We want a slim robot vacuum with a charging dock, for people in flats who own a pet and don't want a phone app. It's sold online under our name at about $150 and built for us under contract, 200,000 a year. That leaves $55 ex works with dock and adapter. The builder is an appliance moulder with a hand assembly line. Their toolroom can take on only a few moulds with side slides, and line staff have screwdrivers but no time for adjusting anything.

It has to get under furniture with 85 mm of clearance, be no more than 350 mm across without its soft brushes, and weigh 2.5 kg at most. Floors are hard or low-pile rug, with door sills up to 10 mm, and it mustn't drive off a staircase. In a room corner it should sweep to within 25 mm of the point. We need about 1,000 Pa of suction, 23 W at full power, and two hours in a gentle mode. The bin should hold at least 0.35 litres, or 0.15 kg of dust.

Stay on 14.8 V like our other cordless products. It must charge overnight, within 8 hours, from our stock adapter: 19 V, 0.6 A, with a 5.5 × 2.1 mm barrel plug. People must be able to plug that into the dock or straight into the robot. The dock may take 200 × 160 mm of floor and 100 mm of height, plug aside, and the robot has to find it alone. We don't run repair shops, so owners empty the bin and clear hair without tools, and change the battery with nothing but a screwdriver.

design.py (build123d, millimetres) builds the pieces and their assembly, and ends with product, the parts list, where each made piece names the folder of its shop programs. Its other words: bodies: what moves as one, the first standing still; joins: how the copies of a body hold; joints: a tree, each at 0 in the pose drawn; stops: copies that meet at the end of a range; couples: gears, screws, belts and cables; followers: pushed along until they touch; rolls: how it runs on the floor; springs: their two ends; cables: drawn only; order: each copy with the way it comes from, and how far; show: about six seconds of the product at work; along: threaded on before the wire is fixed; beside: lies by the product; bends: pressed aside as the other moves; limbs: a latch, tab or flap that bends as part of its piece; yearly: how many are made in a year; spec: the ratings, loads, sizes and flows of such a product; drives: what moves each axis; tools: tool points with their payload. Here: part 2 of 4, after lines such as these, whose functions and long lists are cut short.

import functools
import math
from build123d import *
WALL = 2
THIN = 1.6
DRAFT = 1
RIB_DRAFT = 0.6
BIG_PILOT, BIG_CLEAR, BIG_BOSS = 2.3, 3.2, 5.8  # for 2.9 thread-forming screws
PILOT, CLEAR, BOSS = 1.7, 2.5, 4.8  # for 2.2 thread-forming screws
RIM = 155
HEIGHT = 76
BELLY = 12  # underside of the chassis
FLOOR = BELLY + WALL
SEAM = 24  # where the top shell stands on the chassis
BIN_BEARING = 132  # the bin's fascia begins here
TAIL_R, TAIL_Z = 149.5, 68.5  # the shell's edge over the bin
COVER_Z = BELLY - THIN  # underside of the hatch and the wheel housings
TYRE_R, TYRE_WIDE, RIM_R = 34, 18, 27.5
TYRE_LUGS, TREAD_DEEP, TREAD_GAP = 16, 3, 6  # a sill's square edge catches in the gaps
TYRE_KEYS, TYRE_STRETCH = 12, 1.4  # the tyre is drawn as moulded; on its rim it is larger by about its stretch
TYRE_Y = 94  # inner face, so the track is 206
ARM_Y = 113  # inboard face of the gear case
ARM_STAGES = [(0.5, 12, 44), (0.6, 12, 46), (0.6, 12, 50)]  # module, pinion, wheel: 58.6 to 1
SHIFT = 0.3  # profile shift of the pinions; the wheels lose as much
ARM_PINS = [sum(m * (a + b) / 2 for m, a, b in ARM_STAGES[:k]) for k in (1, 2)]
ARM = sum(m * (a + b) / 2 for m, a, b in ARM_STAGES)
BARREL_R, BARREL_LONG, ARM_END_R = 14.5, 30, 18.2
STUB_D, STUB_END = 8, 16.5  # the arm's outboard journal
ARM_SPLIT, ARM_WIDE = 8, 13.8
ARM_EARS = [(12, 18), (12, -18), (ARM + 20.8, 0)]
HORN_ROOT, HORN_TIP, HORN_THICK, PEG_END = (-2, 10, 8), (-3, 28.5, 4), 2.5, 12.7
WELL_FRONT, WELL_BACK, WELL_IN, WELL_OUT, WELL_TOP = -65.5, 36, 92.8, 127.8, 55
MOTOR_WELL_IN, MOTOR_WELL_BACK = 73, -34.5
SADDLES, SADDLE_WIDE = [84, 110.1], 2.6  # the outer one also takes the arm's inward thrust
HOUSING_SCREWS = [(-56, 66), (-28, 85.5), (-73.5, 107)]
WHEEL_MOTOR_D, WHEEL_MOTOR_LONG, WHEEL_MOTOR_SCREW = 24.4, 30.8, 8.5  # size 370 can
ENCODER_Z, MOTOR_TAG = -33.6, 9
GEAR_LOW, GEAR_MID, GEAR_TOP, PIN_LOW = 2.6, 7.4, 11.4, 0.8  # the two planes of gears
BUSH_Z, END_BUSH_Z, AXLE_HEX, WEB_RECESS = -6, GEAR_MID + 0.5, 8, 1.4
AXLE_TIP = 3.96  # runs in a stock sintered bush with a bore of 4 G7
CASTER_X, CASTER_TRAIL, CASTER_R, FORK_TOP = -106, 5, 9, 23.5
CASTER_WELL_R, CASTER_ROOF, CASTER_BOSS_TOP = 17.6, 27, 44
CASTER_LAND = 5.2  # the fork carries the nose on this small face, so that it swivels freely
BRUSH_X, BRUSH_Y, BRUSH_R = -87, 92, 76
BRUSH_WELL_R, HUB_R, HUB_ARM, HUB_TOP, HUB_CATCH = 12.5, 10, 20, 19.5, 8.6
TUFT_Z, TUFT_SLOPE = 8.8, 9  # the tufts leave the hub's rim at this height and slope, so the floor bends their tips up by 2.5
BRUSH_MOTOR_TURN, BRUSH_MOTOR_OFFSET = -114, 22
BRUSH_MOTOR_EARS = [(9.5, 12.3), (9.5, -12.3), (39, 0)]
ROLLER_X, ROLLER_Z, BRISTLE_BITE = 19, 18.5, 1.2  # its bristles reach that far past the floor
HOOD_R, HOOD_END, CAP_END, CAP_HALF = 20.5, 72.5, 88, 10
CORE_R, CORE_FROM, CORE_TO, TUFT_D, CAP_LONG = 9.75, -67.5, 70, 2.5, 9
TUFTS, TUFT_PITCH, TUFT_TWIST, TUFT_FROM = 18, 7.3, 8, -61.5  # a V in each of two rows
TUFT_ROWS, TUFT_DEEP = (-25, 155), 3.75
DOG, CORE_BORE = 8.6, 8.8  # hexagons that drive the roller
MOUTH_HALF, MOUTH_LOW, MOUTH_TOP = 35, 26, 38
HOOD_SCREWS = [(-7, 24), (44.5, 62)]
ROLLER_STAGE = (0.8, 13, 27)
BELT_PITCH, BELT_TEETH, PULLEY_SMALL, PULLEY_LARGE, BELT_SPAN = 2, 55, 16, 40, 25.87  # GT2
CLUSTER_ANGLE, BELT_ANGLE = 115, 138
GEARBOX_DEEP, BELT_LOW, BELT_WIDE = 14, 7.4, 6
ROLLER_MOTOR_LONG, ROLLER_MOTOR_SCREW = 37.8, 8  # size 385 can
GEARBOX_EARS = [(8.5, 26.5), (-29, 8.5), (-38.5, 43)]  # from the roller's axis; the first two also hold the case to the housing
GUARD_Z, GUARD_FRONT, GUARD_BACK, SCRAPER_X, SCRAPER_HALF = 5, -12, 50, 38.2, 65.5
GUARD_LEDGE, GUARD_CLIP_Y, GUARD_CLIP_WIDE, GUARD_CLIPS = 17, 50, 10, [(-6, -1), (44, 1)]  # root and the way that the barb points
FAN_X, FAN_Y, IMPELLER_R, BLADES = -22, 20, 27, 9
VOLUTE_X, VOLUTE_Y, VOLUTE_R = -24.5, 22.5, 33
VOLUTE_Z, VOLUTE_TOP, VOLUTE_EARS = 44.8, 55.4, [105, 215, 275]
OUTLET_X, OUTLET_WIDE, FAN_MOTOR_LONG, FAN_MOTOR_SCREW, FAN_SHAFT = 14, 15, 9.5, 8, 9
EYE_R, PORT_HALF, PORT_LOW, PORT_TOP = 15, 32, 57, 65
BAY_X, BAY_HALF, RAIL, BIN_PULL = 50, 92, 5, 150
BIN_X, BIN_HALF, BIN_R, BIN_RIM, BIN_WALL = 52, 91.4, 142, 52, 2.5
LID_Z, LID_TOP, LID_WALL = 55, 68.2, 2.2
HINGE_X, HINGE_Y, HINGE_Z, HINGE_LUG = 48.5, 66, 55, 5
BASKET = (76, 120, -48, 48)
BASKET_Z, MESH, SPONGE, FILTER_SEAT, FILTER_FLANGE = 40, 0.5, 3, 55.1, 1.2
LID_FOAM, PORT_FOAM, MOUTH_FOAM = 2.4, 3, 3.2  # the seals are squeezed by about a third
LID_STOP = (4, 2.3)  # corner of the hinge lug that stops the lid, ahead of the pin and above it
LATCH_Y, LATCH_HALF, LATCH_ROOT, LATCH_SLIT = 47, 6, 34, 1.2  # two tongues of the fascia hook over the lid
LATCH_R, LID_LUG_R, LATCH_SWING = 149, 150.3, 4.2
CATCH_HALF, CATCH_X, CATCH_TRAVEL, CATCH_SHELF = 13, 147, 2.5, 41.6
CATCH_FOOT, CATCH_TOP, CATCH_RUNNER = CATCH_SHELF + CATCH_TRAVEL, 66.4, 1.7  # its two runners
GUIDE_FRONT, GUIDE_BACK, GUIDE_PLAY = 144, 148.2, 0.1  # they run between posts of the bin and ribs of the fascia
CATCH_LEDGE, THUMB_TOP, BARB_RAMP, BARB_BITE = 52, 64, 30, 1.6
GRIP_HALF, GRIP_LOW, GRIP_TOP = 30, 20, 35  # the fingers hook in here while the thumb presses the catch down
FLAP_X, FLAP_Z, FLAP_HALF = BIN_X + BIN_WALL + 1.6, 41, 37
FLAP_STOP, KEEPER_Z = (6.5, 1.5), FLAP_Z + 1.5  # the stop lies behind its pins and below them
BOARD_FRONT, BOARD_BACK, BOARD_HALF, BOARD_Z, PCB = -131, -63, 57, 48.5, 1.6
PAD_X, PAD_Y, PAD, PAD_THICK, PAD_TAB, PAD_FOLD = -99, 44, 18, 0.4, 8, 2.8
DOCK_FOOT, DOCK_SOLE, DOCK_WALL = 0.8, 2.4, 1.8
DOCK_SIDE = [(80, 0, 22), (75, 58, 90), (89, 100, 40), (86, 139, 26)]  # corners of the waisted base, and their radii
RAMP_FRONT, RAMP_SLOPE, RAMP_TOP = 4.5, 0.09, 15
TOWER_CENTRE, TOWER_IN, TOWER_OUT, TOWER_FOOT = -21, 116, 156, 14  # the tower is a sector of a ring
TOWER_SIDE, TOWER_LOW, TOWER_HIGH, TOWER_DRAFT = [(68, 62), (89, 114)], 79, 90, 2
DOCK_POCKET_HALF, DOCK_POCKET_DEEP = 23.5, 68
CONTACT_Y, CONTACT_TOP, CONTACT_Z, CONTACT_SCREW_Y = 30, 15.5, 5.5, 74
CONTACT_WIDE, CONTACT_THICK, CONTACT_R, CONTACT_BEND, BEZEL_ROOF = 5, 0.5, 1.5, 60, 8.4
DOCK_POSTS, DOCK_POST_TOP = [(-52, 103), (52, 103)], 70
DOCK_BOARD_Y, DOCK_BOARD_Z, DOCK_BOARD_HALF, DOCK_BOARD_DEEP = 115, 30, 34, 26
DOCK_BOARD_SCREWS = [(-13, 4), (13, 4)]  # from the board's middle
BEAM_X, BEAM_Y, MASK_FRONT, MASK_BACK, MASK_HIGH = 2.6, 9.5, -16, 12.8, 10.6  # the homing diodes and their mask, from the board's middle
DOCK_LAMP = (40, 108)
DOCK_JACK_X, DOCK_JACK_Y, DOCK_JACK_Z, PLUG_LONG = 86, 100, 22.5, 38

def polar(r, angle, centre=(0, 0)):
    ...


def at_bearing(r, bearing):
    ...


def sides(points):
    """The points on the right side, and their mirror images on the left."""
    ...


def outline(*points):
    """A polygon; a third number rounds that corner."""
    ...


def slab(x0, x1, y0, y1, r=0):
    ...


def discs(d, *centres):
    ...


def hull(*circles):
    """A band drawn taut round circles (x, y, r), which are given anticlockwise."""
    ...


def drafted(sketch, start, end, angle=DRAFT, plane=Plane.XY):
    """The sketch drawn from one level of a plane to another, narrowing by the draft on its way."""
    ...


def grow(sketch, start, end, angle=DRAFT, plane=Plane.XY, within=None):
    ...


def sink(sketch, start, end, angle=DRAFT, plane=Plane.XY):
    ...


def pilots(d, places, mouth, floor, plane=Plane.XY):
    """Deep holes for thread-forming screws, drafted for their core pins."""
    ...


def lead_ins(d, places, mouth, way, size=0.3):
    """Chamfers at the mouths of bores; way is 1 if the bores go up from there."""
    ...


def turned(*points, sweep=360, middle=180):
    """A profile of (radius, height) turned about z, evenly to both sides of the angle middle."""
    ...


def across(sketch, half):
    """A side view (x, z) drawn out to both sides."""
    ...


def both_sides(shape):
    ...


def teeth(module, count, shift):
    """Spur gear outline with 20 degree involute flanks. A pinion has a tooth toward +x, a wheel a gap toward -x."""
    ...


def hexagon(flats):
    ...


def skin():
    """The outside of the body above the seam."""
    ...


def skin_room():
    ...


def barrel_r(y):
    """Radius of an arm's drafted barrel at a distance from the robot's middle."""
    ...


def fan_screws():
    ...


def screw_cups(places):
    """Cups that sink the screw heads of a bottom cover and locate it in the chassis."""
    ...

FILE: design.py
def make_side_tuft(free=False):
    """A bundle of straight nylon bristles, which fans out. It slopes down, and the floor bends its tip flat."""
    slope, lying = math.tan(math.radians(TUFT_SLOPE)), 0.95
    with BuildPart() as tuft:
        for x, wide, high in ((7, 3, 2.2), (HUB_ARM + 2, 3, 2.2), (round(HUB_R + (TUFT_Z - lying) / slope), 9, 1.7), (BRUSH_R, 13, 1.6)):
            z = TUFT_Z - slope * (x - HUB_R)
            with BuildSketch(Plane.YZ.offset(x)):
                with Locations((0, z if free else max(z, high / 2 + 0.02))):
                    SlotOverall(wide, high)
        loft(ruled=True)
    return tuft.part


# ---------------------------------------------------------------- dock
def dock_outline(inset):
    with BuildSketch() as plan:
        add(outline(*DOCK_SIDE, *[(-x, y, r) for x, y, r in DOCK_SIDE[::-1]]))
        if inset:
            offset(amount=-inset)
    return plan.sketch


def dock_pocket(grown):
    half = DOCK_POCKET_HALF + grown
    return outline((-half - 2, -5), (half + 2, -5), (half, DOCK_POCKET_DEEP + grown, half - 2), (-half, DOCK_POCKET_DEEP + grown, half - 2))


def ramp_body(inset):
    """The ramp, which sweeps up to the tower, or the room under it."""
    back = DOCK_SIDE[-1][1] + 5
    slope = drafted(outline((-5, 0), (back, 0), *[(y, RAMP_FRONT + RAMP_SLOPE * y - inset) for y in (back, -5)]), -100, 100, 0, Plane.YZ)
    sweep = turned((75, 0), (75, 5 - inset), (TOWER_IN - 12, 9 - inset, 25), (TOWER_IN - 1.5, RAMP_TOP - inset, 3), (200, RAMP_TOP - inset), (200, 0), sweep=170, middle=90)
    with BuildPart() as body:
        grow(dock_outline(inset) - dock_pocket(inset), DOCK_SOLE, RAMP_TOP - inset, 4, within=slope + Pos(0, TOWER_CENTRE) * sweep)
    return body.part


def tower_outline(inset):
    (x0, y0), (x1, y1) = TOWER_SIDE
    with BuildSketch() as plan:
        add(discs(2 * TOWER_OUT, (0, TOWER_CENTRE)) - discs(2 * TOWER_IN, (0, TOWER_CENTRE)))
        add(outline((-x0, y0), (x0, y0), (x1, y1), (x1, 140), (-x1, 140), (-x1, y1)), mode=Mode.INTERSECT)
        front, rear = plan.vertices().group_by(Axis.Y)
        fillet(front, 6)
        fillet([plan.vertices().sort_by_distance(corner)[0] for corner in rear], 10)
        if inset:
            offset(amount=-inset)
    return plan.sketch


def tower_top(r):
    return TOWER_LOW + (TOWER_HIGH - TOWER_LOW) * (r - TOWER_IN) / (TOWER_OUT - TOWER_IN)


def jack_pad(inset):
    return slab(DOCK_JACK_X - 14 + inset, DOCK_JACK_X - inset, DOCK_JACK_Y - 9.8 + inset, DOCK_JACK_Y + 7, 2.2 - inset)


def tower_body(inset):
    """The tower, or the room inside it."""
    cone = turned((100, 0), (170, 0), *[(r, tower_top(r) - inset) for r in (170, 100)], middle=90, sweep=120)
    with BuildPart() as body:
        grow(tower_outline(inset), TOWER_FOOT, TOWER_HIGH + 2, TOWER_DRAFT, within=Pos(0, TOWER_CENTRE) * cone)
        if not inset:
            fillet(body.faces().sort_by(Axis.Z)[-1].edges(), 2.4)
        grow(jack_pad(inset), TOWER_FOOT, DOCK_JACK_Z + 10 - inset, RIB_DRAFT)
    return body.part


def contact_places():
    return [(side * PAD_Y, CONTACT_Y) for side in (-1, 1)]


def ramp_room():
    return ramp_body(DOCK_WALL) + [drafted(hull((x, y - 10, 3.8), (x, y + 8, 4.6)), DOCK_SOLE, BEZEL_ROOF, 5) for x, y in contact_places()]


def make_dock_ramp():
    with BuildPart() as ramp:
        add(ramp_body(0))
        for x, y in contact_places():  # bezels round the contacts
            grow(hull((x, y - 10, 6.5), (x, y + 8, 7.3)), 5.4, 10, 25)
        add(ramp_room(), mode=Mode.SUBTRACT)
        for x, y in contact_places():
            sink(slab(x - CONTACT_WIDE / 2 - 0.7, x + CONTACT_WIDE / 2 + 0.7, y - 8, y + 10, 1), 11, DOCK_SOLE)
        grow(tower_outline(-1.2), RAMP_TOP - DOCK_WALL, TOWER_FOOT - 1.4, 0, within=ramp_body(1))
        sink(tower_outline(-0.15) + jack_pad(-0.15), TOWER_FOOT, RAMP_TOP + 3, 0)  # the hood's seat
        sink(slab(DOCK_JACK_X - 4, DOCK_JACK_X + 4, DOCK_JACK_Y - 9, DOCK_JACK_Y), TOWER_FOOT, RAMP_TOP + 3, 0)  # the seat's rim ends square under the socket
        sink(tower_outline(DOCK_WALL + 0.4), TOWER_FOOT - 2, TOWER_FOOT, 0)
    return ramp.part


def make_dock_hood():
    with BuildPart() as hood:
        add(tower_body(0))
        add(tower_body(DOCK_WALL), mode=Mode.SUBTRACT)
        grow(discs(BIG_BOSS + 0.4, *DOCK_POSTS), TOWER_HIGH, DOCK_POST_TOP, RIB_DRAFT, within=tower_body(1))
        pilots(BIG_PILOT, DOCK_POSTS, DOCK_POST_TOP, TOWER_LOW + 2.5)
        sink(discs(3.05, DOCK_LAMP), TOWER_LOW, TOWER_HIGH, 0)
        sink(discs(8.2, (DOCK_JACK_Y, DOCK_JACK_Z)), DOCK_JACK_X - 4, DOCK_JACK_X + 1, 0, Plane.YZ)  # M8 panel socket
    return hood.part


def make_dock_base():
    board_screws = [(x, DOCK_BOARD_Y + y) for x, y in DOCK_BOARD_SCREWS]
    contact_screws = [(x, CONTACT_SCREW_Y) for x, y in contact_places()]
    with BuildPart() as base:
        grow(dock_outline(0), DOCK_SOLE, DOCK_FOOT, 10)
        lip = dock_outline(DOCK_WALL + 0.4) - dock_outline(DOCK_WALL + 1.6) - slab(-100, 100, 0, 25)
        grow(lip, DOCK_SOLE, DOCK_SOLE + 1.8, 0)  # locates the ramp
        grow(discs(10.8, *DOCK_POSTS), DOCK_SOLE, DOCK_POST_TOP + WALL, RIB_DRAFT)
        sink(discs(7.4, *DOCK_POSTS), DOCK_FOOT, DOCK_POST_TOP - WALL, RIB_DRAFT)
        sink(discs(BIG_CLEAR, *DOCK_POSTS), DOCK_FOOT, DOCK_POST_TOP, 0)
        sink(discs(BIG_BOSS + 0.4, *DOCK_POSTS), DOCK_POST_TOP, DOCK_POST_TOP + WALL, 0)
        grow(discs(6.8, *board_screws), DOCK_SOLE, DOCK_BOARD_Z, RIB_DRAFT)
        sink(discs(3.8, *board_screws), DOCK_FOOT, DOCK_BOARD_Z - 10.5, RIB_DRAFT)
        pilots(BIG_PILOT, board_screws, DOCK_BOARD_Z, DOCK_BOARD_Z - 9)
        grow(discs(BOSS + 0.4, *contact_screws), DOCK_SOLE, CONTACT_Z)
        sink(discs(PILOT, *contact_screws), DOCK_FOOT, CONTACT_Z, 0)
    return base.part


def mask_outline(inset):
    """Plan of the mask, which widens toward its open front."""
    half = [(2 * BEAM_X + 1.6 - inset, MASK_BACK - inset), (2 * BEAM_X + 1.6 - inset, 0), (13 - inset, MASK_FRONT)]
    return outline(*half, *[(-x, y) for x, y in half[::-1]])


def mask_room():
    return drafted(mask_outline(1.3) + slab(-11.7, 11.7, MASK_FRONT - 3, MASK_FRONT), 0, MASK_HIGH - 1.3)


def make_beam_mask():
    """Opaque. The tip of its septum is as wide as the diodes stand apart, so each beam ends on the dock's centre line"""
    septum = slab(-0.62, 0.62, MASK_FRONT + 1, MASK_BACK - 0.5) + slab(-BEAM_X - 0.05, BEAM_X + 0.05, MASK_FRONT + 0.3, MASK_FRONT + 1.5)
    with BuildPart() as mask:
        grow(mask_outline(0), 0, MASK_HIGH)
        grow(hull(*[(x, y, 3.5) for x, y in DOCK_BOARD_SCREWS]), 0, THIN, 0)
        add(mask_room(), mode=Mode.SUBTRACT)
        grow(septum, MASK_HIGH - 1.3, 0, RIB_DRAFT)
        sink(discs(BIG_CLEAR, *DOCK_BOARD_SCREWS), 0, THIN, 0)
    return mask.part


# ---------------------------------------------------------------- fascia of the bin
def fascia_envelope():
    return skin() + turned((0, FLOOR), (BIN_R + 2, FLOOR), (RIM - 2.3, 18.5), (RIM - 0.1, SEAM), (0, SEAM))


def make_bin_fascia():
    with BuildPart() as fascia:
        add(fascia_envelope())
        add(skin_room(), mode=Mode.SUBTRACT)
        add(turned((0, FLOOR), (BIN_R + 0.2, FLOOR), (RIM - 3.9, 19.9), (RIM - 2.1, SEAM), (0, SEAM)), mode=Mode.SUBTRACT)
        sink(discs(2 * TAIL_R + 1), 64, HEIGHT, 0)
        add(drafted(outline((0, 0), at_bearing(2 * RIM, BIN_BEARING + 0.4), at_bearing(2 * RIM, -BIN_BEARING - 0.4)), 0, HEIGHT, 0), mode=Mode.INTERSECT)
        add(both_sides(drafted(slab(0, RIM, BIN_HALF, RIM), 0, SEAM + 0.4, 0)), mode=Mode.SUBTRACT)  # its wings lie over the chassis

        # ribs to the bin, the finger pocket and the catch's guides
        gap = turned((BIN_R - 0.5, GRIP_LOW), (RIM - 3, GRIP_LOW), (RIM - 1, SEAM), (RIM - 1.5, 60), (RIM - 2.6, TAIL_Z), (BIN_R - 0.5, TAIL_Z)) - bin_solid(0)
        for y, start, low, top in ((GRIP_HALF + 1, 150, GRIP_LOW + 0.5, CATCH_SHELF), (62, 143, 25.6, BIN_RIM - 1)):
            add(both_sides(drafted(slab(y - 0.85, y + 0.85, low, top), start, 120, RIB_DRAFT, Plane.YZ) & gap))
        grow(slab(-GRIP_HALF - 1, GRIP_HALF + 1, CATCH_SHELF - 1.7, CATCH_SHELF + 0.08), RIM, 120, RIB_DRAFT, Plane.YZ, within=gap)
        for low, top, end in ((CATCH_SHELF - 1, CATCH_TOP + 0.5, GUIDE_BACK), (CATCH_TOP - 0.07, TAIL_Z - 0.4, GUIDE_BACK - 2)):  # the step at the top stops the catch
            add(both_sides(drafted(slab(CATCH_HALF - CATCH_RUNNER, CATCH_HALF, low, top), RIM, end, RIB_DRAFT, Plane.YZ) & gap))
        thumb = slab(CATCH_RUNNER + 0.2 - CATCH_HALF, CATCH_HALF - CATCH_RUNNER - 0.2, CATCH_LEDGE - CATCH_TRAVEL - 0.2, THUMB_TOP, 1)
        sink(thumb + slab(-GRIP_HALF, GRIP_HALF, GRIP_LOW, GRIP_TOP, 4), RIM + 1, RIM - 10, RIB_DRAFT, Plane.YZ)

        # the lid's latches
        rise = (RIM - 2 - LATCH_R) / math.tan(math.radians(25))
        hook = turned((LATCH_R, LID_Z), (RIM - 2, LID_Z), (RIM - 2, LID_Z + WALL + 1 + rise), (LATCH_R, LID_Z + WALL + 1), sweep=60, middle=0)
        for way in (-1, 1):
            y = LATCH_Y + way * LATCH_HALF / 2
            add(both_sides(drafted(slab(y - 0.85, y + 0.85, LID_Z + WALL, HEIGHT), 149, 135, RIB_DRAFT, Plane.YZ) & hook))
            y = LATCH_Y + way * (LATCH_HALF + LATCH_SLIT / 2)
            add(both_sides(drafted(slab(y - LATCH_SLIT / 2, y + LATCH_SLIT / 2, LATCH_ROOT, HEIGHT, 0.5), 151, 137, RIB_DRAFT, Plane.YZ)), mode=Mode.SUBTRACT)
    return fascia.part


def bin_outline(inset):
    with BuildSketch() as plan:
        Circle(BIN_R - inset)
        add(slab(BIN_X + inset, RIM, inset - BIN_HALF, BIN_HALF - inset), mode=Mode.INTERSECT)
        fillet(plan.vertices(), 5 - inset)
    return plan.sketch


def bin_solid(inset):
    return drafted(bin_outline(inset), BIN_RIM, FLOOR + inset, RIB_DRAFT)


# ---------------------------------------------------------------- dust bin
def make_bin_body():
    front, peak = HINGE_X - LID_STOP[0], HINGE_Z + LID_STOP[1]
    lug = outline((front - 0.1, BIN_RIM), (front, peak), (HINGE_X - 1, HINGE_Z + 3), (HINGE_X + 3, HINGE_Z + 3, 2.8), (HINGE_X + 3.1, BIN_RIM), (BIN_X + 1, BIN_RIM),
                  (BIN_X + 1, BIN_RIM - 4.5), (BIN_X - 1, BIN_RIM - 4.5))
    with BuildPart() as body:
        add(bin_solid(0))
        for front_face, end in ((BIN_R - 2, CATCH_SHELF + 0.3), (BIN_R + 0.2, CATCH_TOP)):  # posts that guide the catch
            post = slab(front_face, GUIDE_FRONT, CATCH_HALF - CATCH_RUNNER, CATCH_HALF + 2) + slab(front_face, GUIDE_BACK + 1.5, CATCH_HALF + 0.15, CATCH_HALF + 2)
            add(both_sides(drafted(post, BIN_RIM, end, RIB_DRAFT)))
        add(bin_solid(BIN_WALL), mode=Mode.SUBTRACT)
        sink(slab(-MOUTH_HALF, MOUTH_HALF, MOUTH_LOW, MOUTH_TOP, 3), BIN_X - 1, BIN_X + 4, 0, Plane.YZ)
        add(both_sides(drafted(lug, HINGE_Y - HINGE_LUG, HINGE_Y - 0.2, 0, Plane.XZ)))
        add(across(discs(2.2, (HINGE_X, HINGE_Z)), RIM), mode=Mode.SUBTRACT)
        bearing = drafted(slab(BIN_X + 1, FLAP_X + 3, FLAP_HALF + 0.3, FLAP_HALF + 2.5), FLOOR + BIN_WALL, KEEPER_Z, RIB_DRAFT)
        add(both_sides(bearing - drafted(slab(FLAP_X - 1.3, FLAP_X + 1.3, 0, RIM), FLAP_Z - 1.15, FLAP_Z + 3, -DRAFT)))  # notches for the flap's pins
    return body.part


def lid_room():
    return drafted(bin_outline(LID_WALL), LID_Z, LID_TOP - LID_WALL)


def make_bin_lid():
    lug = hull((HINGE_X, HINGE_Z, 2.8), (BIN_X + 0.5, HINGE_Z + 4, 1))
    with BuildPart() as lid:
        grow(bin_outline(0), LID_Z, LID_TOP)
        fillet(lid.edges().group_by(Axis.Z)[-1], 0.8)
        add(both_sides(drafted(lug + slab(BIN_X - 2, BIN_X + 1, HINGE_Z, HINGE_Z + 4), HINGE_Y, HINGE_Y + HINGE_LUG, 0, Plane.XZ)))
        for half, low, top in ((LATCH_HALF - 1, WALL, WALL), (0.7, WALL, 10)):  # lugs for the latches, and their gussets
            ring = turned((BIN_R - 1, LID_Z), (LID_LUG_R, LID_Z), (LID_LUG_R - 0.05, LID_Z + low), (BIN_R - 1, LID_Z + top), sweep=60, middle=0)
            add(both_sides(drafted(slab(120, RIM, LATCH_Y - half, LATCH_Y + half), LID_Z, LID_TOP) & ring))
        add(lid_room(), mode=Mode.SUBTRACT)
        sink(slab(-PORT_HALF, PORT_HALF, PORT_LOW, PORT_TOP, 3.5), BIN_X - 1, BIN_X + 4, 0, Plane.YZ)
        add(across(discs(1.96, (HINGE_X, HINGE_Z)), RIM), mode=Mode.SUBTRACT)
        for y in (-30, 30):  # these press the fine filter's flange onto its seal
            grow(slab(BASKET[0] - 3, BASKET[1] + 3, y - 0.85, y + 0.85), LID_TOP - LID_WALL, FILTER_SEAT + FILTER_FLANGE, RIB_DRAFT)
    return lid.part


def basket_outline(grown):
    x0, x1, y0, y1 = BASKET
    return slab(x0 - grown, x1 + grown, y0 - grown, y1 + grown, 3 + grown)


def make_filter_frame():
    top = BIN_RIM + 1.5
    with BuildPart() as frame:
        grow(bin_outline(0), BIN_RIM, top, 0)
        grow(bin_outline(BIN_WALL + 0.3) - bin_outline(BIN_WALL + 1.7), BIN_RIM, BIN_RIM - 2.5, 0)
        grow(basket_outline(1.7), BIN_RIM, BASKET_Z)
        grow(slab(BASKET[1] + 9, BASKET[1] + 10.4, -14, 14, 0.5), top, LID_TOP - LID_WALL - 1.5, RIB_DRAFT)  # it is lifted out by this tab
        sink(basket_outline(0.25), top, BASKET_Z + 1.5)
        with BuildSketch(Plane.XY.offset(BASKET_Z)):
            with Locations(((BASKET[0] + BASKET[1]) / 2, 0)):
                with GridLocations(20.5, 18.6, 2, 5):
                    RectangleRounded(18.5, 16.6, 1)
        extrude(amount=1.5, mode=Mode.SUBTRACT)
    return frame.part


def make_flap_keeper():
    """Closes the notches of the flap's pins, so that the flap stays in when the bin is tipped out, and stops it."""
    stop_x, stop_z = FLAP_X + FLAP_STOP[0], FLAP_Z - FLAP_STOP[1]
    with BuildPart() as keeper:
        grow(slab(BIN_X + BIN_WALL + 0.2, FLAP_X + 3, -FLAP_HALF - 2.5, FLAP_HALF + 2.5) + slab(FLAP_X, stop_x + 1.5, -5, 5), KEEPER_Z, KEEPER_Z + THIN, 0)
        grow(slab(stop_x - 0.05, stop_x + 1.5, -5, 5), KEEPER_Z, stop_z)
    return keeper.part


def flat_piece(sketch, thick):
    with BuildPart() as piece:
        extrude(sketch, amount=thick)
    return piece.part


def make_filter_mesh():
    return flat_piece(basket_outline(0), MESH)


def make_filter_sponge():
    return flat_piece(basket_outline(0), SPONGE)


def make_fine_filter():
    x0, x1, y0, y1 = BASKET
    high, folds = FILTER_SEAT - BASKET_Z - 1.5 - MESH - SPONGE, 15
    step = (y1 - y0 - 4) / folds / 2
    crests = [(y0 + 2 + k * step, high - 1 if k % 2 else 1.4) for k in range(2 * folds + 1)]
    with BuildPart() as cassette:
        extrude(basket_outline(0) - basket_outline(-2.2), amount=high)
        grow(basket_outline(4.5) - basket_outline(-2.2), high, high + FILTER_FLANGE, 0)
        grow(outline(*crests, *[(y, z - 1) for y, z in crests[::-1]]), x0 + 1.5, x1 - 1.5, 0, Plane.YZ)
    return cassette.part


def make_lid_seal():
    return flat_piece(bin_outline(0) - bin_outline(3.5), LID_FOAM)


def make_filter_seal():
    return flat_piece(basket_outline(4.5) - basket_outline(0.4), LID_FOAM)


def make_mouth_seal():
    return flat_piece(slab(-MOUTH_HALF - 3.1, MOUTH_HALF + 3.1, MOUTH_LOW - 3.1, MOUTH_TOP + 3.1, 6) - slab(-MOUTH_HALF, MOUTH_HALF, MOUTH_LOW, MOUTH_TOP, 3), MOUTH_FOAM)


def make_port_seal():
    return flat_piece(slab(-PORT_HALF - 3.1, PORT_HALF + 3.1, PORT_LOW - 3.1, PORT_TOP + 3.1, 6.5) - slab(-PORT_HALF, PORT_HALF, PORT_LOW, PORT_TOP, 3.5), PORT_FOAM)


def make_bin_flap():
    with BuildPart() as flap:
        with BuildSketch(Plane.XY.offset(-1.2)):
            add(slab(-FLAP_HALF, FLAP_HALF, MOUTH_LOW - FLAP_Z - 1.5, 0, 0))
        extrude(amount=1.2)
        Cylinder(1.1, 2 * FLAP_HALF + 5, rotation=(0, 90, 0))
    return flap.part


def make_bin_catch():
    plate, peak, inner = CATCH_X - 2.2, TAIL_Z + BARB_BITE, CATCH_HALF - CATCH_RUNNER
    nose = CATCH_X - 0.7 - (BARB_BITE + 0.4) / math.tan(math.radians(BARB_RAMP))
    barb = outline((plate, CATCH_TOP - 1), (CATCH_X, CATCH_TOP - 1), (CATCH_X, peak - 0.3), (CATCH_X - 0.3, peak), (CATCH_X - 0.7, peak), (nose, TAIL_Z - 0.4),
                   (nose, TAIL_Z - 1.3), (plate, TAIL_Z - 1.4))
    front, back = GUIDE_FRONT + GUIDE_PLAY, GUIDE_BACK - GUIDE_PLAY
    runner = outline((front - 0.08, CATCH_FOOT), (back, CATCH_FOOT), (back, CATCH_TOP), (front - 0.15, CATCH_TOP), (front, BIN_RIM))  # it follows the posts' draft
    with BuildPart() as catch:
        add(across(barb, 8))
        grow(slab(-CATCH_HALF, CATCH_HALF, CATCH_LEDGE, CATCH_TOP), CATCH_X, plate, 0, Plane.YZ)
        add(both_sides(drafted(runner, inner, CATCH_HALF, 0, Plane.XZ)))
        grow(slab(0.5 - inner, inner - 0.5, CATCH_LEDGE, CATCH_LEDGE + 2.4), CATCH_X, RIM - 0.6, RIB_DRAFT, Plane.YZ)  # the thumb presses this down
        grow(discs(3.6, (CATCH_X, 0)), CATCH_LEDGE + 1, CATCH_FOOT + 0.5, 0)
    return catch.part


# ---------------------------------------------------------------- wheel arm
# Its pieces are built about the motor's axis: x toward the axle, z outward from the case's inboard face.
def arm_outline(inset):
    return hull((0, 0, BARREL_R + 0.3 - inset), (ARM, 0, ARM_END_R - inset))


def arm_ears():
    return discs(BOSS + 0.6, *ARM_EARS) + [slab(x - 3, x, -1.2, 1.2) if y == 0 else slab(x - 1.2, x + 1.2, 0.8 * y, y) for x, y in ARM_EARS]


def make_left_gear_case():
    pins = [(x, 0) for x in ARM_PINS]
    with BuildPart() as case:
        grow(arm_outline(0) + arm_ears(), 0, ARM_SPLIT, RIB_DRAFT)
        grow(hull(HORN_ROOT, HORN_TIP), 0, HORN_THICK, 0)
        sink(arm_outline(THIN), ARM_SPLIT, WALL, RIB_DRAFT)
        grow(discs(BOSS, HORN_TIP[:2]), HORN_THICK, PEG_END, RIB_DRAFT)
        pilots(PILOT, [HORN_TIP[:2]], PEG_END, HORN_THICK)
        pilots(PILOT, ARM_EARS, ARM_SPLIT, 1)
        grow(discs(2 * BARREL_R) - discs(WHEEL_MOTOR_D + 0.4), 0, -BARREL_LONG, RIB_DRAFT)  # the arm swings on this barrel
        grow(discs(13, (ARM, 0)), 0, BUSH_Z, RIB_DRAFT)
        grow(discs(5, *pins) + discs(8, (ARM, 0)), WALL, GEAR_LOW - 0.2, 0)
        sink(discs(9.02, (ARM, 0)), BUSH_Z, BUSH_Z + 5, RIB_DRAFT)
        sink(discs(5.6, (ARM, 0)) + discs(6.5) + discs(3.3, (0, -WHEEL_MOTOR_SCREW), (0, WHEEL_MOTOR_SCREW)), -1, GEAR_LOW, 0)
        sink(discs(1.97, *pins), PIN_LOW, GEAR_LOW, 0)  # a light press; the cover traps the pins and holds their other ends
        lead_ins(1.97, pins, GEAR_LOW - 0.2, -1, 0.2)
        lead_ins(9.02, [(ARM, 0)], BUSH_Z, 1)
        lead_ins(WHEEL_MOTOR_D + 0.4 + 2 * (BARREL_R - barrel_r(ARM_Y - BARREL_LONG)), [(0, 0)], -BARREL_LONG, 1)
    return case.part


def make_right_gear_case():
    return mirror(make_left_gear_case(), Plane.XZ)

def make_gear_cover():
    pins, roof = [(x, 0) for x in ARM_PINS], ARM_WIDE - 1.8
    with BuildPart() as cover:
        grow(arm_outline(0.1), ARM_SPLIT, ARM_WIDE)
        fillet(cover.edges().group_by(Axis.Z)[-1], 1.2)
        grow(arm_ears(), ARM_SPLIT, ARM_SPLIT + 1.8, 0)
        beside_gear = slab(ARM_PINS[1] - 10, ARM_PINS[1] + 11, -ARM, ARM)
        sink(arm_outline(THIN + 1.05) + (arm_outline(THIN) & beside_gear), ARM_SPLIT, roof)
        grow(arm_outline(THIN + 0.05) - arm_outline(THIN + 1.05) - beside_gear, ARM_SPLIT, ARM_SPLIT - 0.8, 5)  # registers in the case's rim
        sink(discs(CLEAR, *ARM_EARS), ARM_SPLIT, ARM_WIDE, 0)
        grow(discs(5, *pins), roof, GEAR_TOP + 0.2, 0)
        grow(discs(8.2, (ARM, 0)), roof, END_BUSH_Z)
        sink(discs(6.01, (ARM, 0)), END_BUSH_Z, END_BUSH_Z + 4, RIB_DRAFT)
        sink(discs(2.05, *pins), GEAR_MID, PIN_LOW + 12.05, 0)
        sink(discs(4.6, (ARM, 0)), GEAR_MID, ARM_WIDE - 1.1, 0)
        lead_ins(2.05, pins, GEAR_TOP + 0.2, 1)
        lead_ins(6.01, [(ARM, 0)], END_BUSH_Z, 1, 0.2)
        grow(discs(STUB_D) - discs(STUB_D - 2 * THIN), ARM_WIDE, STUB_END, 0)  # runs in the well's wall, and takes the side thrust
    return cover.part


def cluster(stage, wheel_z, pinion_z, hub_z):
    (module, _, count), (next_module, pinion, _) = ARM_STAGES[stage:stage + 2]
    with BuildPart() as gear:
        grow(teeth(module, count, -SHIFT), *wheel_z, 0)
        grow(teeth(next_module, pinion, SHIFT), *pinion_z, 0)
        grow(discs(5), *hub_z, 0)
        sink(discs(module * (count - 9)) - discs(6), hub_z[0], hub_z[0] + math.copysign(WEB_RECESS, hub_z[0] - hub_z[1]), 0)
        sink(discs(2.2), 0, ARM_WIDE, 0)
    return gear.part


def make_first_cluster():
    return cluster(0, (GEAR_LOW + 1, GEAR_MID - 0.5), (GEAR_MID - 0.5, GEAR_TOP), (GEAR_LOW + 1, GEAR_LOW))


def make_second_cluster():
    return cluster(1, (GEAR_MID, GEAR_TOP - 0.5), (GEAR_LOW, GEAR_MID), (GEAR_TOP - 0.5, GEAR_TOP))


def make_axle_gear():
    module, _, count = ARM_STAGES[-1]
    with BuildPart() as gear:
        grow(teeth(module, count, -SHIFT), GEAR_LOW, GEAR_MID - 0.4, 0)
        sink(discs(module * (count - 8)) - discs(8), GEAR_LOW + 2.2, GEAR_MID, 0)
        grow(discs(8), GEAR_LOW, GEAR_MID + 0.3, 0)
        sink(discs(AXLE_TIP - 0.08), GEAR_LOW, GEAR_MID + 0.3, 0)
    return gear.part


def make_motor_pinion():
    """Pressed on flush with the shaft's end."""
    module, count, _ = ARM_STAGES[0]
    with BuildPart() as pinion:
        grow(teeth(module, count, SHIFT), GEAR_LOW, GEAR_MID - 0.3, 0)
        sink(discs(1.98), 0, GEAR_MID, 0)
    return pinion.part


def make_axle():
    """The seat of its gear is knurled; it is drawn plain"""
    head = TYRE_Y - ARM_Y
    with BuildPart() as axle:
        add(turned((0, head + 3), (2.48, head + 3), (2.48, GEAR_LOW - 0.7), (AXLE_TIP / 2, GEAR_LOW), (AXLE_TIP / 2, PIN_LOW + 11.3),
                   (1.6, PIN_LOW + 11.7), (0, PIN_LOW + 11.7)))
        grow(hexagon(AXLE_HEX), head, head + 3, 0)
    return axle.part


def make_wheel():
    low = TYRE_Y - ARM_Y
    top = low + TYRE_WIDE
    with BuildPart() as wheel:
        add(turned((RIM_R - 2.3, low + 3), (RIM_R - 2.2, low), (RIM_R + 1, low), (RIM_R + 1, low + 1), (RIM_R + 0.1, low + 1), (RIM_R - 0.08, top), (RIM_R - 1.8, top),
                   (RIM_R - 2, low + 5), (4.9, low + 5), (4.8, BUSH_Z - 2.2), (0, BUSH_Z - 2.2), (0, low), (6.6, low), (6.7, low + 3)))
        with PolarLocations(0, 6):
            grow(slab(4.5, RIM_R - 1.5, -0.65, 0.65), low + 5, low + 9.5, RIB_DRAFT)
        with PolarLocations(0, TYRE_KEYS, start_angle=15):  # these key the tyre
            grow(slab(RIM_R - 1, RIM_R + 0.9, -0.9, 0.9), low + 1, top - 1, RIB_DRAFT)
        sink(hexagon(AXLE_HEX + 0.1), low, low + 3, 0)
        sink(discs(4.92), low, 0, 0)
    return wheel.part


def make_tyre():
    low, top, root = TYRE_Y - ARM_Y + 1, TYRE_Y - ARM_Y + TYRE_WIDE, TYRE_R - TREAD_DEEP
    lug = 360 / TYRE_LUGS - math.degrees(TREAD_GAP / TYRE_R)
    with BuildPart() as tyre:
        grow(discs(2 * root) - discs(2 * RIM_R - TYRE_STRETCH), low, top, 0)
        with PolarLocations(0, TYRE_KEYS, start_angle=15):
            sink(slab(RIM_R - 2, RIM_R + 0.9, -0.9, 0.9), low, top, 0)
        with PolarLocations(0, TYRE_LUGS):  # the lugs run straight across
            add(turned((root - 0.3, low), (TYRE_R, low, 1), (TYRE_R, top, 1), (root - 0.3, top), sweep=lug, middle=0))
    return tyre.part


def make_right_wheel_housing():
    front, back = WELL_FRONT - 4, -ARM + 9.7
    (x0, y0), (x1, y1), (x2, y2) = HOUSING_SCREWS
    plate = outline((front, y0 - 7, 5), (x0 + 7, y0 - 7, 4), (x1 + 7, y1 - 7, 4), (x1 + 7, WELL_IN - 0.5, 4), (back, WELL_IN - 0.5), (back, ARM_Y - 0.3, 2),
                    (x2 - 5.7, ARM_Y - 0.3, 5), (x2 - 5.7, y2 - 3, 4), (front, y2 - 12, 4))
    with BuildPart() as housing:
        grow(plate, BELLY, COVER_Z, 8)
        for y in SADDLES:  # lower bearings of the arm
            barrel = across(discs(2 * barrel_r(y + SADDLE_WIDE) + 0.25, (-ARM, TYRE_R)), RIM)
            add(drafted(slab(WELL_FRONT + 0.4, back - 0.1, y, y + SADDLE_WIDE - 0.4), BELLY, TYRE_R - 6, RIB_DRAFT) - barrel)
        for x in (WELL_FRONT + 0.4, back - 1.7):
            grow(slab(x, x + 1.6, MOTOR_WELL_IN + 1, SADDLES[1] + 1), BELLY, BELLY + 10, RIB_DRAFT)
        screw_cups(HOUSING_SCREWS)
    return housing.part


def make_left_wheel_housing():
    return mirror(make_right_wheel_housing(), Plane.XZ)


def can_motor(d, long, boss, boss_high, shaft, screw, thread=2.5):
    """The can of a small motor, hanging from its front face, with two tapped holes."""
    with BuildPart() as can:
        grow(discs(d), 0, -long, 0)
        fillet(can.edges().group_by(Axis.Z)[-1], 0.9)
        grow(discs(boss), 0, boss_high, 0)
        sink(discs(shaft + 0.04), boss_high, 1 - long, 0)
        sink(discs(thread, (0, -screw), (0, screw)), 0, -4, 0)
    return can.part


def make_wheel_motor():
    with BuildPart() as motor:
        add(can_motor(WHEEL_MOTOR_D, WHEEL_MOTOR_LONG, 6.4, 1.6, 2, WHEEL_MOTOR_SCREW, thread=3))
        grow(discs(6), -WHEEL_MOTOR_LONG, ENCODER_Z + PCB, 0)
        sink(discs(2.04), 0, ENCODER_Z, 0)
        grow(discs(1.5, (-MOTOR_TAG, 0), (MOTOR_TAG, 0)), -WHEEL_MOTOR_LONG, ENCODER_Z - 1, 0)
    return motor.part


def rod(d, low, top):
    with BuildPart() as pin:
        grow(discs(d), low, top, 0)
        chamfer(pin.edges().filter_by(GeomType.CIRCLE), d / 10)
    return pin.part


def tube(outer, inner, long):
    return flat_piece(discs(outer) - discs(inner), long)


def make_flanged_bush():
    with BuildPart() as bush:
        add(turned((2.51, -2), (6.5, -2), (6.5, 0), (4.5, 0), (4.5, 4.7), (4.2, 5), (2.51, 5)))
    return bush.part


def make_encoder_board():
    with BuildPart() as board:
        with BuildSketch():
            add(discs(24) + slab(-7, 7, 0, 18, 1))
            add(discs(4) + discs(1.6, (-MOTOR_TAG, 0), (MOTOR_TAG, 0)), mode=Mode.SUBTRACT)
        extrude(amount=PCB)
    return board.part


# ---------------------------------------------------------------- caster
def caster_cup(inset):
    return turned((0, COVER_Z), (CASTER_WELL_R - 0.8 - inset, COVER_Z), (CASTER_WELL_R - 1.1 - inset, FORK_TOP - inset, 7 - inset), (0, FORK_TOP - inset))


def make_caster_fork():
    """Its cheeks and middle rib slope down ahead of the roller, as skids that lift the nose onto a sill."""
    front = 1 - CASTER_WELL_R
    cheek = outline((front, FORK_TOP), (front, COVER_Z + 0.4), (CASTER_TRAIL - 3, 3.2, 5), (CASTER_TRAIL + 3.5, CASTER_R - 3.6, 3), (CASTER_TRAIL + 6.5, FORK_TOP))
    with BuildPart() as fork:
        add(caster_cup(0))
        add(caster_cup(1.8), mode=Mode.SUBTRACT)
        room = caster_cup(0.9) + drafted(discs(2 * CASTER_WELL_R - 3.4), COVER_Z, 0, 2)
        ribs = slab(-20, 16, 6.7, 9.1) + slab(-20, 16, -9.1, -6.7) + slab(-20, CASTER_TRAIL - CASTER_R - 1, -0.9, 0.9)
        add((drafted(ribs, FORK_TOP, 0, RIB_DRAFT) & across(cheek, 12) & room).solids())
        add(turned((0, FORK_TOP), (4, FORK_TOP), (3.95, CASTER_ROOF - 0.5), (CASTER_LAND / 2, CASTER_ROOF - 0.05), (0, CASTER_ROOF - 0.05)))
        sink(discs(3.94), FORK_TOP - 2, CASTER_ROOF, 0)
        add(across(discs(1.96, (CASTER_TRAIL, CASTER_R)), 12), mode=Mode.SUBTRACT)
    return fork.part


def make_caster_roller():
    with BuildPart() as roller:
        with BuildSketch(Plane.XZ):
            with BuildLine():
                crown = ThreePointArc((CASTER_R - 1.2, -6.4), (CASTER_R, 0), (CASTER_R - 1.2, 6.4))
                Polyline(crown @ 1, (1.1, 6.4), (1.1, -6.4), crown @ 0)
            make_face()
        revolve(axis=Axis.Z)
        for way in (-1, 1):
            sink(discs(12.8) - discs(5.8), way * 6.4, way * 1)
    return roller.part


def make_caster_stem():
    low, groove = FORK_TOP - 1.8, CASTER_BOSS_TOP + 0.1
    with BuildPart() as stem:
        add(turned((0, low - 1.5), (3.5, low - 1.5, 0.3), (3.5, low), (2, low), (2, groove), (1.45, groove), (1.45, groove + 0.85), (2, groove + 0.85), (2, groove + 1.6),
                   (1.7, groove + 2.4), (0, groove + 2.4)))
    return stem.part


def make_caster_ring():
    """Split and ramped both ways, so that it springs shut in the chassis's bore when a hand pulls the caster out."""
    with BuildPart() as ring:
        add(turned((1.85, 0), (2.1, 0), (2.45, 0.35), (2.45, 0.45), (2.1, 0.8), (1.85, 0.8)))
        sink(slab(0, 4, -1.2, 1.2), -0.1, 0.9, 0)
    return ring.part


# ---------------------------------------------------------------- side brush drive
def make_brush_gearmotor():
    motor = (BRUSH_MOTOR_OFFSET, 0)
    with BuildPart() as case:
        grow(discs(23) + discs(27, motor) + slab(0, BRUSH_MOTOR_OFFSET, -9, 9), 0, 10.5, 0)
        grow(discs(5.4, *BRUSH_MOTOR_EARS) + slab(7, 12, -12, 12) + slab(30, 39, -2.7, 2.7), 0, WALL, 0)
        sink(discs(CLEAR, *BRUSH_MOTOR_EARS), 0, WALL, 0)
        grow(discs(24.4, motor), 10.5, 30, 0)
        grow(discs(6, motor), 30, 31.2, 0)
        grow(discs(1.5, (motor[0], -8), (motor[0], 8)), 30, 33, 0)
        grow(discs(9), 0, -4, 0)  # hair collar
        sink(discs(7.3), -4, 8, 0)
    return case.part


def make_brush_shaft():
    """Its square end is split, with a ramped barb on each half."""
    top, catch = HUB_TOP - SEAM, HUB_CATCH - SEAM
    half = [(2.5, top), (2.5, catch), (2.95, catch - 0.45), (2.95, catch - 0.8), (2.2, catch - 2.6), (0.7, catch - 2.6), (0.7, top - 2.5)]
    with BuildPart() as shaft:
        grow(discs(7.2), 7.9, top, 0)
        add(across(outline(*half, *[(-x, z) for x, z in half[::-1]]), 2.5))
    return shaft.part


# ---------------------------------------------------------------- roller
def hood_section(r):
    return discs(2 * r, (ROLLER_X, ROLLER_Z)) - slab(-50, 90, -20, ROLLER_Z) + outline((ROLLER_X - r, ROLLER_Z), (ROLLER_X - HOOD_R - 0.1 - (r - HOOD_R) * 0.9, FLOOR),
                                                                                  (ROLLER_X + HOOD_R + 0.1 + (r - HOOD_R) * 0.9, FLOOR), (ROLLER_X + r, ROLLER_Z))


def waisted(sketch, top):
    """Drafted both ways from the level of the roller's axis, where the housing's mould parts."""
    return drafted(sketch, ROLLER_Z, top, RIB_DRAFT) + drafted(sketch, ROLLER_Z, FLOOR, RIB_DRAFT)


def mouth_passage():
    return drafted(slab(-MOUTH_HALF - 0.1, MOUTH_HALF + 0.1, MOUTH_LOW - 0.1, MOUTH_TOP + 0.1, 3), BAY_X + 5, ROLLER_X + 2, RIB_DRAFT, Plane.YZ)


def hood_end_openings():
    """The notch that centres the gearbox, and the holes for its screws."""
    holes = discs(CLEAR, *[(ROLLER_X + x, ROLLER_Z + z) for x, z in GEARBOX_EARS[:2]])
    return drafted(discs(23.2, (ROLLER_X, ROLLER_Z)) + slab(ROLLER_X - 11.6, ROLLER_X + 11.6, FLOOR - 1, ROLLER_Z) + holes, HOOD_END, HOOD_END - 2.2, 0, Plane.XZ)


def make_roller_housing():
    outer = HOOD_R + WALL
    (x0, z0), (x1, z1) = [(ROLLER_X + x, ROLLER_Z + z) for x, z in GEARBOX_EARS[:2]]
    end_plate = outline((x1 - 3.6, ROLLER_Z), (x1 - 3.4, z1 + 3.5, 2), (1, z1 + 6), (x0 - 4, z0 + 3.5, 2), (x0 + 3.5, z0 + 3.5, 2), (ROLLER_X + outer - 0.5, ROLLER_Z + 5), (ROLLER_X + outer - 0.4, ROLLER_Z))
    with BuildPart() as housing:
        add(across(hood_section(outer), RIM) & waisted(slab(-20, 60, -RIM, HOOD_END + 2.1), 50))
        add(across(end_plate, RIM) & drafted(slab(-20, 60, -RIM, 2 - HOOD_END), ROLLER_Z, 60, RIB_DRAFT))
        split(bisect_by=Plane.XZ.offset(HOOD_END), keep=Keep.BOTTOM)
        add(waisted(slab(ROLLER_X - CAP_HALF - WALL, ROLLER_X + CAP_HALF + WALL, HOOD_END, CAP_END + WALL), ROLLER_Z + CAP_HALF + WALL))
        grow(slab(ROLLER_X, BAY_X, -MOUTH_HALF - 3.2, MOUTH_HALF + 3.2), ROLLER_Z, MOUTH_TOP + 3.1, RIB_DRAFT)
        for x, y in sides(HOOD_SCREWS):
            grow(slab(min(x - 2.7, ROLLER_X), max(x + 2.7, ROLLER_X), y - 3, y + 3, 2), ROLLER_Z, ROLLER_Z + WALL, 0)
        sink(discs(CLEAR, *sides(HOOD_SCREWS)), ROLLER_Z, ROLLER_Z + WALL, 0)
        add(across(hood_section(HOOD_R), RIM) & drafted(slab(-20, 60, 1.9 - HOOD_END, HOOD_END), FLOOR, 50, RIB_DRAFT), mode=Mode.SUBTRACT)
        sink(slab(ROLLER_X - CAP_HALF - 0.1, ROLLER_X + CAP_HALF + 0.1, HOOD_END - 2, CAP_END), FLOOR, ROLLER_Z + CAP_HALF, RIB_DRAFT)
        sink(slab(ROLLER_X + outer + 0.3, BAY_X - WALL, -MOUTH_HALF - 1, MOUTH_HALF + 1), ROLLER_Z, MOUTH_LOW - WALL)
        add([mouth_passage(), hood_end_openings()], mode=Mode.SUBTRACT)
    return housing.part


def tuft_places():
    """Height and angle of each tuft: two rows, each a V whose ends lead, so that it sweeps the dirt to the middle."""
    return [(TUFT_FROM + k * TUFT_PITCH, row - TUFT_TWIST * abs(k - (TUFTS - 1) / 2)) for row in TUFT_ROWS for k in range(TUFTS)]


def make_roller_core():
    with BuildPart() as core:
        grow(discs(2 * CORE_R) - hexagon(CORE_BORE), CORE_FROM, CORE_TO, 0)
        with Locations(*[Pos(0, 0, z) * Rot(0, 0, angle) for z, angle in tuft_places()]):
            sink(discs(TUFT_D), CORE_R - TUFT_DEEP, CORE_R + 2, 0, Plane.YZ)
    return core.part


def make_roller_tuft():
    root, tip = CORE_R - TUFT_DEEP, ROLLER_Z + BRISTLE_BITE
    with BuildPart() as tuft:
        add(turned((0, root), (TUFT_D / 2 + 0.04, root), (TUFT_D / 2 + 0.04, CORE_R + 0.2), (TUFT_D, tip), (0, tip)))
    return tuft.part


def make_roller_plug():
    with BuildPart() as plug:
        grow(discs(17), 0, 1.4, 0)
        grow(hexagon(CORE_BORE + 0.08), 0, -5.4, RIB_DRAFT)
        grow(hexagon(CORE_BORE - 0.1), -5.4, -6, 30)
        sink(discs(2.96), -6, 1.4, 0)
    return plug.part


def make_roller_cap():
    half = CAP_HALF - 0.15
    with BuildPart() as cap:
        grow(slab(-half, half, -half, half, 2), 0, CAP_LONG, RIB_DRAFT)
        sink(slab(1.8 - half, half - 1.8, 1.8 - half, half - 1.8, 0.6) - discs(9.6), CAP_LONG, 1.8, RIB_DRAFT)
        sink(discs(6.01), 0, 4, RIB_DRAFT)
        sink(discs(4.6), CAP_LONG, 4, RIB_DRAFT)
        lead_ins(6.01, [(0, 0)], 0, 1)
    return cap.part


def make_felt_washer():
    return tube(14, 3.2, 1.5)


def guard_clip(way):
    """Side view of a snap arm whose outer face stands at x = 0. Its barb is ramped both ways, so that a hand pulls the guard off."""
    barb = [(0, GUARD_LEDGE - 0.15), (0.75, GUARD_LEDGE + 0.6), (0.7, GUARD_LEDGE + 1), (-0.3, GUARD_LEDGE + 3.2), (-1.1, GUARD_LEDGE + 3.2)]
    return outline(*[(way * x, z) for x, z in [(-1.4, GUARD_Z), (-0.15, GUARD_Z), *barb]])


def guard_windows():
    half = GUARD_CLIP_WIDE / 2 + 1
    return [drafted(slab(x - way, x + way * 1.7, y - half, y + half), GUARD_Z, GUARD_LEDGE + 0.6, 3) for x, way in GUARD_CLIPS for y in (-GUARD_CLIP_Y, GUARD_CLIP_Y)]


def guard_room():
    return drafted(slab(GUARD_FRONT + 1.8, GUARD_BACK - 1.8, 3.7 - HOOD_END, CAP_END + 0.5, 3), BELLY, GUARD_Z + 1.8, 12)


def guard_notch():
    return drafted(discs(24, (ROLLER_X, ROLLER_Z)), HOOD_END, HOOD_END - 6, 0, Plane.XZ)


def make_roller_guard():
    deck = GUARD_Z + 1.8
    with BuildPart() as guard:
        grow(slab(GUARD_FRONT, GUARD_BACK, 1.9 - HOOD_END, CAP_END + 2.3, 4.8), BELLY, GUARD_Z, 12)
        add(guard_room(), mode=Mode.SUBTRACT)
        add(guard_notch(), mode=Mode.SUBTRACT)
        grow(slab(SCRAPER_X, SCRAPER_X + 1.4, -SCRAPER_HALF, SCRAPER_HALF), deck, deck + 3, 0)
        sink(slab(ROLLER_X - 17, SCRAPER_X, -SCRAPER_HALF - 0.3, SCRAPER_HALF + 1), GUARD_Z, deck, 0)
        for x in (-5, 5):  # the cap lies on these, and the post keeps it home
            grow(slab(ROLLER_X + x - 0.7, ROLLER_X + x + 0.7, HOOD_END + 0.5, HOOD_END + CAP_LONG + 1), deck, ROLLER_Z - CAP_HALF + 0.1, 0)
        grow(slab(ROLLER_X - 8.5, ROLLER_X + 8.5, HOOD_END + CAP_LONG + 0.6, HOOD_END + CAP_LONG + 2.4), deck, ROLLER_Z, RIB_DRAFT)
        add(guard_windows(), mode=Mode.SUBTRACT)
        for x, way in GUARD_CLIPS:
            with Locations(*sides([(x, GUARD_CLIP_Y)])):
                add(across(guard_clip(way), GUARD_CLIP_WIDE / 2))
    return guard.part


def make_scraper():
    return flat_piece(slab(-SCRAPER_HALF, SCRAPER_HALF, 0.05, GUARD_Z + 4.5, 1), 1)


# The roller's gearbox is built about the roller's axis, z outward from the housing's end.
def gearbox_axes():
    module, pinion, wheel = ROLLER_STAGE
    middle = polar(module * (pinion + wheel) / 2, CLUSTER_ANGLE)
    return (0, 0), middle, polar(BELT_SPAN, BELT_ANGLE, middle)


def gearbox_outline(inset):
    return hull(*[(*centre, r - inset) for centre, r in zip(gearbox_axes(), (13.9, 15.7, 13.2))])


def gearbox_plan():
    nearest = gearbox_axes()[1], (-16, 19), gearbox_axes()[2]
    return gearbox_outline(0) + discs(BOSS + 0.6, *GEARBOX_EARS) + [hull((*ear, 1.2), (*to, 1.2)) for ear, to in zip(GEARBOX_EARS, nearest)]


def make_gearbox_case():
    _, middle, motor = gearbox_axes()
    with BuildPart() as case:
        grow(gearbox_plan(), 0, GEARBOX_DEEP)
        sink(gearbox_outline(1.65), GEARBOX_DEEP, WALL)
        for mouth in (0, GEARBOX_DEEP):
            pilots(PILOT, GEARBOX_EARS, mouth, GEARBOX_DEEP / 2)
        grow(discs(23), 0, -4.4, RIB_DRAFT)
        sink(discs(19.02), WALL, -3, RIB_DRAFT)  # seat of a 6800 bearing
        sink(discs(16.5), -4.4, -3, 0)
        grow(discs(6, middle), WALL, WALL + 0.2, 0)
        screws = [polar(ROLLER_MOTOR_SCREW, BELT_ANGLE + turn, motor) for turn in (-90, 90)]
        sink(discs(2.96, middle) + discs(10.1, motor) + discs(2.8, *screws), 0, WALL + 0.2, 0)  # the pin is pressed in flush
        lead_ins(19.02, [(0, 0)], WALL, -1, 0.5)
        lead_ins(2.96, [middle], WALL + 0.2, -1)
    return case.part


def make_gearbox_cover():
    with BuildPart() as cover:
        grow(gearbox_plan(), GEARBOX_DEEP, GEARBOX_DEEP + WALL, 3)
        sink(discs(CLEAR, *GEARBOX_EARS) + discs(3.1, gearbox_axes()[1]), GEARBOX_DEEP, GEARBOX_DEEP + WALL, 0)
        lead_ins(3.1, [gearbox_axes()[1]], GEARBOX_DEEP, 1, 0.4)
        grow(gearbox_outline(1.75) - gearbox_outline(3.15) - discs(36, gearbox_axes()[1]), GEARBOX_DEEP, GEARBOX_DEEP - 1.2, 10)  # registers in the case's rim
        grow(discs(5.2), GEARBOX_DEEP, 7, RIB_DRAFT)  # outer bearing of the roller gear
        grow(discs(4.05), 7, 2.5, RIB_DRAFT)
        grow(discs(3.95), 2.5, 2, 40)
        sink(discs(2.2), GEARBOX_DEEP + WALL, 7.5, RIB_DRAFT)
    return cover.part


def make_roller_gear():
    module, _, count = ROLLER_STAGE
    with BuildPart() as gear:
        grow(teeth(module, count, -SHIFT), 2.3, 6.8, 0)
        sink(discs(15.6) - discs(8), 6.8, 4.2, 0)
        grow(discs(12.4), 2, 2.3, 0)
        grow(discs(10.09), 2, -4.8, 0.52)
        grow(hexagon(DOG), -4.8, -9.8, RIB_DRAFT)
        sink(discs(4.25), 6.8, -8, RIB_DRAFT)
    return gear.part


def pulley_r(count):
    return count * BELT_PITCH / (2 * math.pi) - 0.254  # GT2 tips lie inside the pitch line


def make_belt_cluster():
    module, count, _ = ROLLER_STAGE
    with BuildPart() as gear:
        with BuildSketch(Plane.XY.offset(BELT_LOW - 0.2)):
            Circle(pulley_r(PULLEY_LARGE))
            with PolarLocations(pulley_r(PULLEY_LARGE) - 0.15, PULLEY_LARGE):
                Circle(0.6, mode=Mode.SUBTRACT)
        extrude(amount=BELT_WIDE + 0.4)
        sink(discs(19.6) - discs(7), BELT_LOW + BELT_WIDE + 0.2, BELT_LOW + 1.8)
        grow(teeth(module, count, SHIFT), WALL + 0.4, BELT_LOW - 0.2, 0)
        sink(discs(3.2), 0, GEARBOX_DEEP, 0)
    return gear.part


def make_motor_pulley():
    """Pressed on flush with the shaft's end."""
    r, top = pulley_r(PULLEY_SMALL), BELT_LOW + BELT_WIDE + 0.1
    with BuildPart() as pulley:
        add(turned((1.14, 4.5), (3.5, 4.5), (3.5, BELT_LOW - 0.7), (r + 1.5, BELT_LOW - 0.7), (r + 1.5, BELT_LOW - 0.1), (r, BELT_LOW - 0.1), (r, top), (r + 1.5, top), (r + 1.5, top + 0.3), (1.14, top + 0.3)))
        with PolarLocations(r - 0.15, PULLEY_SMALL):
            sink(discs(1.2), BELT_LOW, top - 0.1, 0)
    return pulley.part


def make_belt():
    _, middle, motor = gearbox_axes()
    inner, outer = [hull((*middle, pulley_r(PULLEY_LARGE) + t), (*motor, pulley_r(PULLEY_SMALL) + t)) for t in (0, 0.63)]
    return flat_piece(outer - inner, BELT_WIDE)


def make_roller_motor():
    with BuildPart() as motor:
        add(can_motor(27.7, ROLLER_MOTOR_LONG, 10, 2, 2.3, ROLLER_MOTOR_SCREW))
        grow(discs(10), -ROLLER_MOTOR_LONG, -ROLLER_MOTOR_LONG - 2.5, 0)
        for x in (-9.1, 9.1):
            grow(slab(x - 0.2, x + 0.2, -1.4, 1.4), -ROLLER_MOTOR_LONG, -ROLLER_MOTOR_LONG - 5, 0)
    return motor.part


# ---------------------------------------------------------------- fan and duct
def volute_outline(grown, end):
    with BuildSketch() as plan:
        add(discs(2 * (VOLUTE_R + grown), (VOLUTE_X, VOLUTE_Y)))
        add(slab(VOLUTE_X, end, VOLUTE_Y + VOLUTE_R - OUTLET_WIDE - grown, VOLUTE_Y + VOLUTE_R + grown))
    return plan.sketch


def volute_room():
    return drafted(volute_outline(0, OUTLET_X + 3), VOLUTE_TOP, VOLUTE_Z + THIN)


def fan_ears():
    return Sketch() + [hull((*polar(VOLUTE_R - 3, angle, (VOLUTE_X, VOLUTE_Y)), 4.5), (*place, 3.6)) for angle, place in zip(VOLUTE_EARS, fan_screws())]


def make_volute():
    with BuildPart() as volute:
        grow(volute_outline(THIN, OUTLET_X) + fan_ears(), VOLUTE_TOP - THIN, VOLUTE_TOP, 0)
        grow(volute_outline(THIN, OUTLET_X), VOLUTE_TOP - THIN, VOLUTE_Z)
        add(volute_room(), mode=Mode.SUBTRACT)
        screws = [(FAN_X, FAN_Y + way * FAN_MOTOR_SCREW) for way in (-1, 1)]
        sink(discs(BIG_CLEAR, *fan_screws()) + discs(8.1, (FAN_X, FAN_Y)) + discs(2.8, *screws), VOLUTE_Z, VOLUTE_TOP, 0)
    return volute.part


def make_impeller():
    """Pressed on until the shaft meets the floor of its bore."""
    low, top, seat = VOLUTE_Z + THIN + 0.6, VOLUTE_TOP - 0.5, VOLUTE_Z + FAN_SHAFT
    with BuildPart() as impeller:
        add(turned((IMPELLER_R, low), (IMPELLER_R, low + 1.3), (13, low + 1.3), (11.6, low + 3.7), (3.1, low + 3.7), (3, top), (0, top), (0, seat), (1.13, seat),
                   (1.13, low + 2.7), (1.43, low + 2.4), (10.9, low + 2.4), (12.2, low)))
        with BuildSketch() as blade:  # swept back; the fan turns clockwise as seen from above
            with BuildLine() as spine:
                ThreePointArc(polar(EYE_R - 0.5, 0), polar(21, 28), polar(IMPELLER_R - 0.9, 50))
            SlotArc(spine.edge(), 1.2)
        with PolarLocations(0, BLADES):
            grow(blade.sketch, low + 1.3, top, RIB_DRAFT)
    return impeller.part


def make_fan_motor():
    return can_motor(28, FAN_MOTOR_LONG, 8, THIN, 2.3, FAN_MOTOR_SCREW)


def duct_outline(grown, end):
    neck, half = BAY_X - 12, PORT_HALF + grown
    return hull((FAN_X, FAN_Y, EYE_R + 3 + grown), (neck, 6 - PORT_HALF, 6 + grown), (neck, PORT_HALF - 6, 6 + grown)) + slab(neck, end, -half, half)


def duct_room():
    return drafted(duct_outline(0, BAY_X + 3), PORT_LOW, PORT_TOP)


def make_duct_floor():
    with BuildPart() as floor:
        grow(volute_outline(THIN, OUTLET_X) + fan_ears() + duct_outline(3.2, BAY_X), VOLUTE_TOP, PORT_LOW, 0)
        grow(slab(BAY_X - THIN, BAY_X, -PORT_HALF - 3.2, PORT_HALF + 3.2), VOLUTE_TOP, PORT_LOW - 3.5, 0)
        grow(duct_outline(3, BAY_X) - duct_outline(THIN + 0.15, RIM) - slab(BAY_X - 3, RIM, -RIM, RIM), PORT_LOW, PORT_LOW + 1, 0)  # locates the cover for welding
        grow(discs(2 * VOLUTE_R - 0.4, (VOLUTE_X, VOLUTE_Y)) - discs(2 * VOLUTE_R - 2.6, (VOLUTE_X, VOLUTE_Y)), VOLUTE_TOP, VOLUTE_TOP - 1, 0)
        sink(discs(2 * EYE_R, (FAN_X, FAN_Y)) + discs(BIG_CLEAR, *fan_screws()), VOLUTE_TOP, PORT_LOW, 0)
    return floor.part
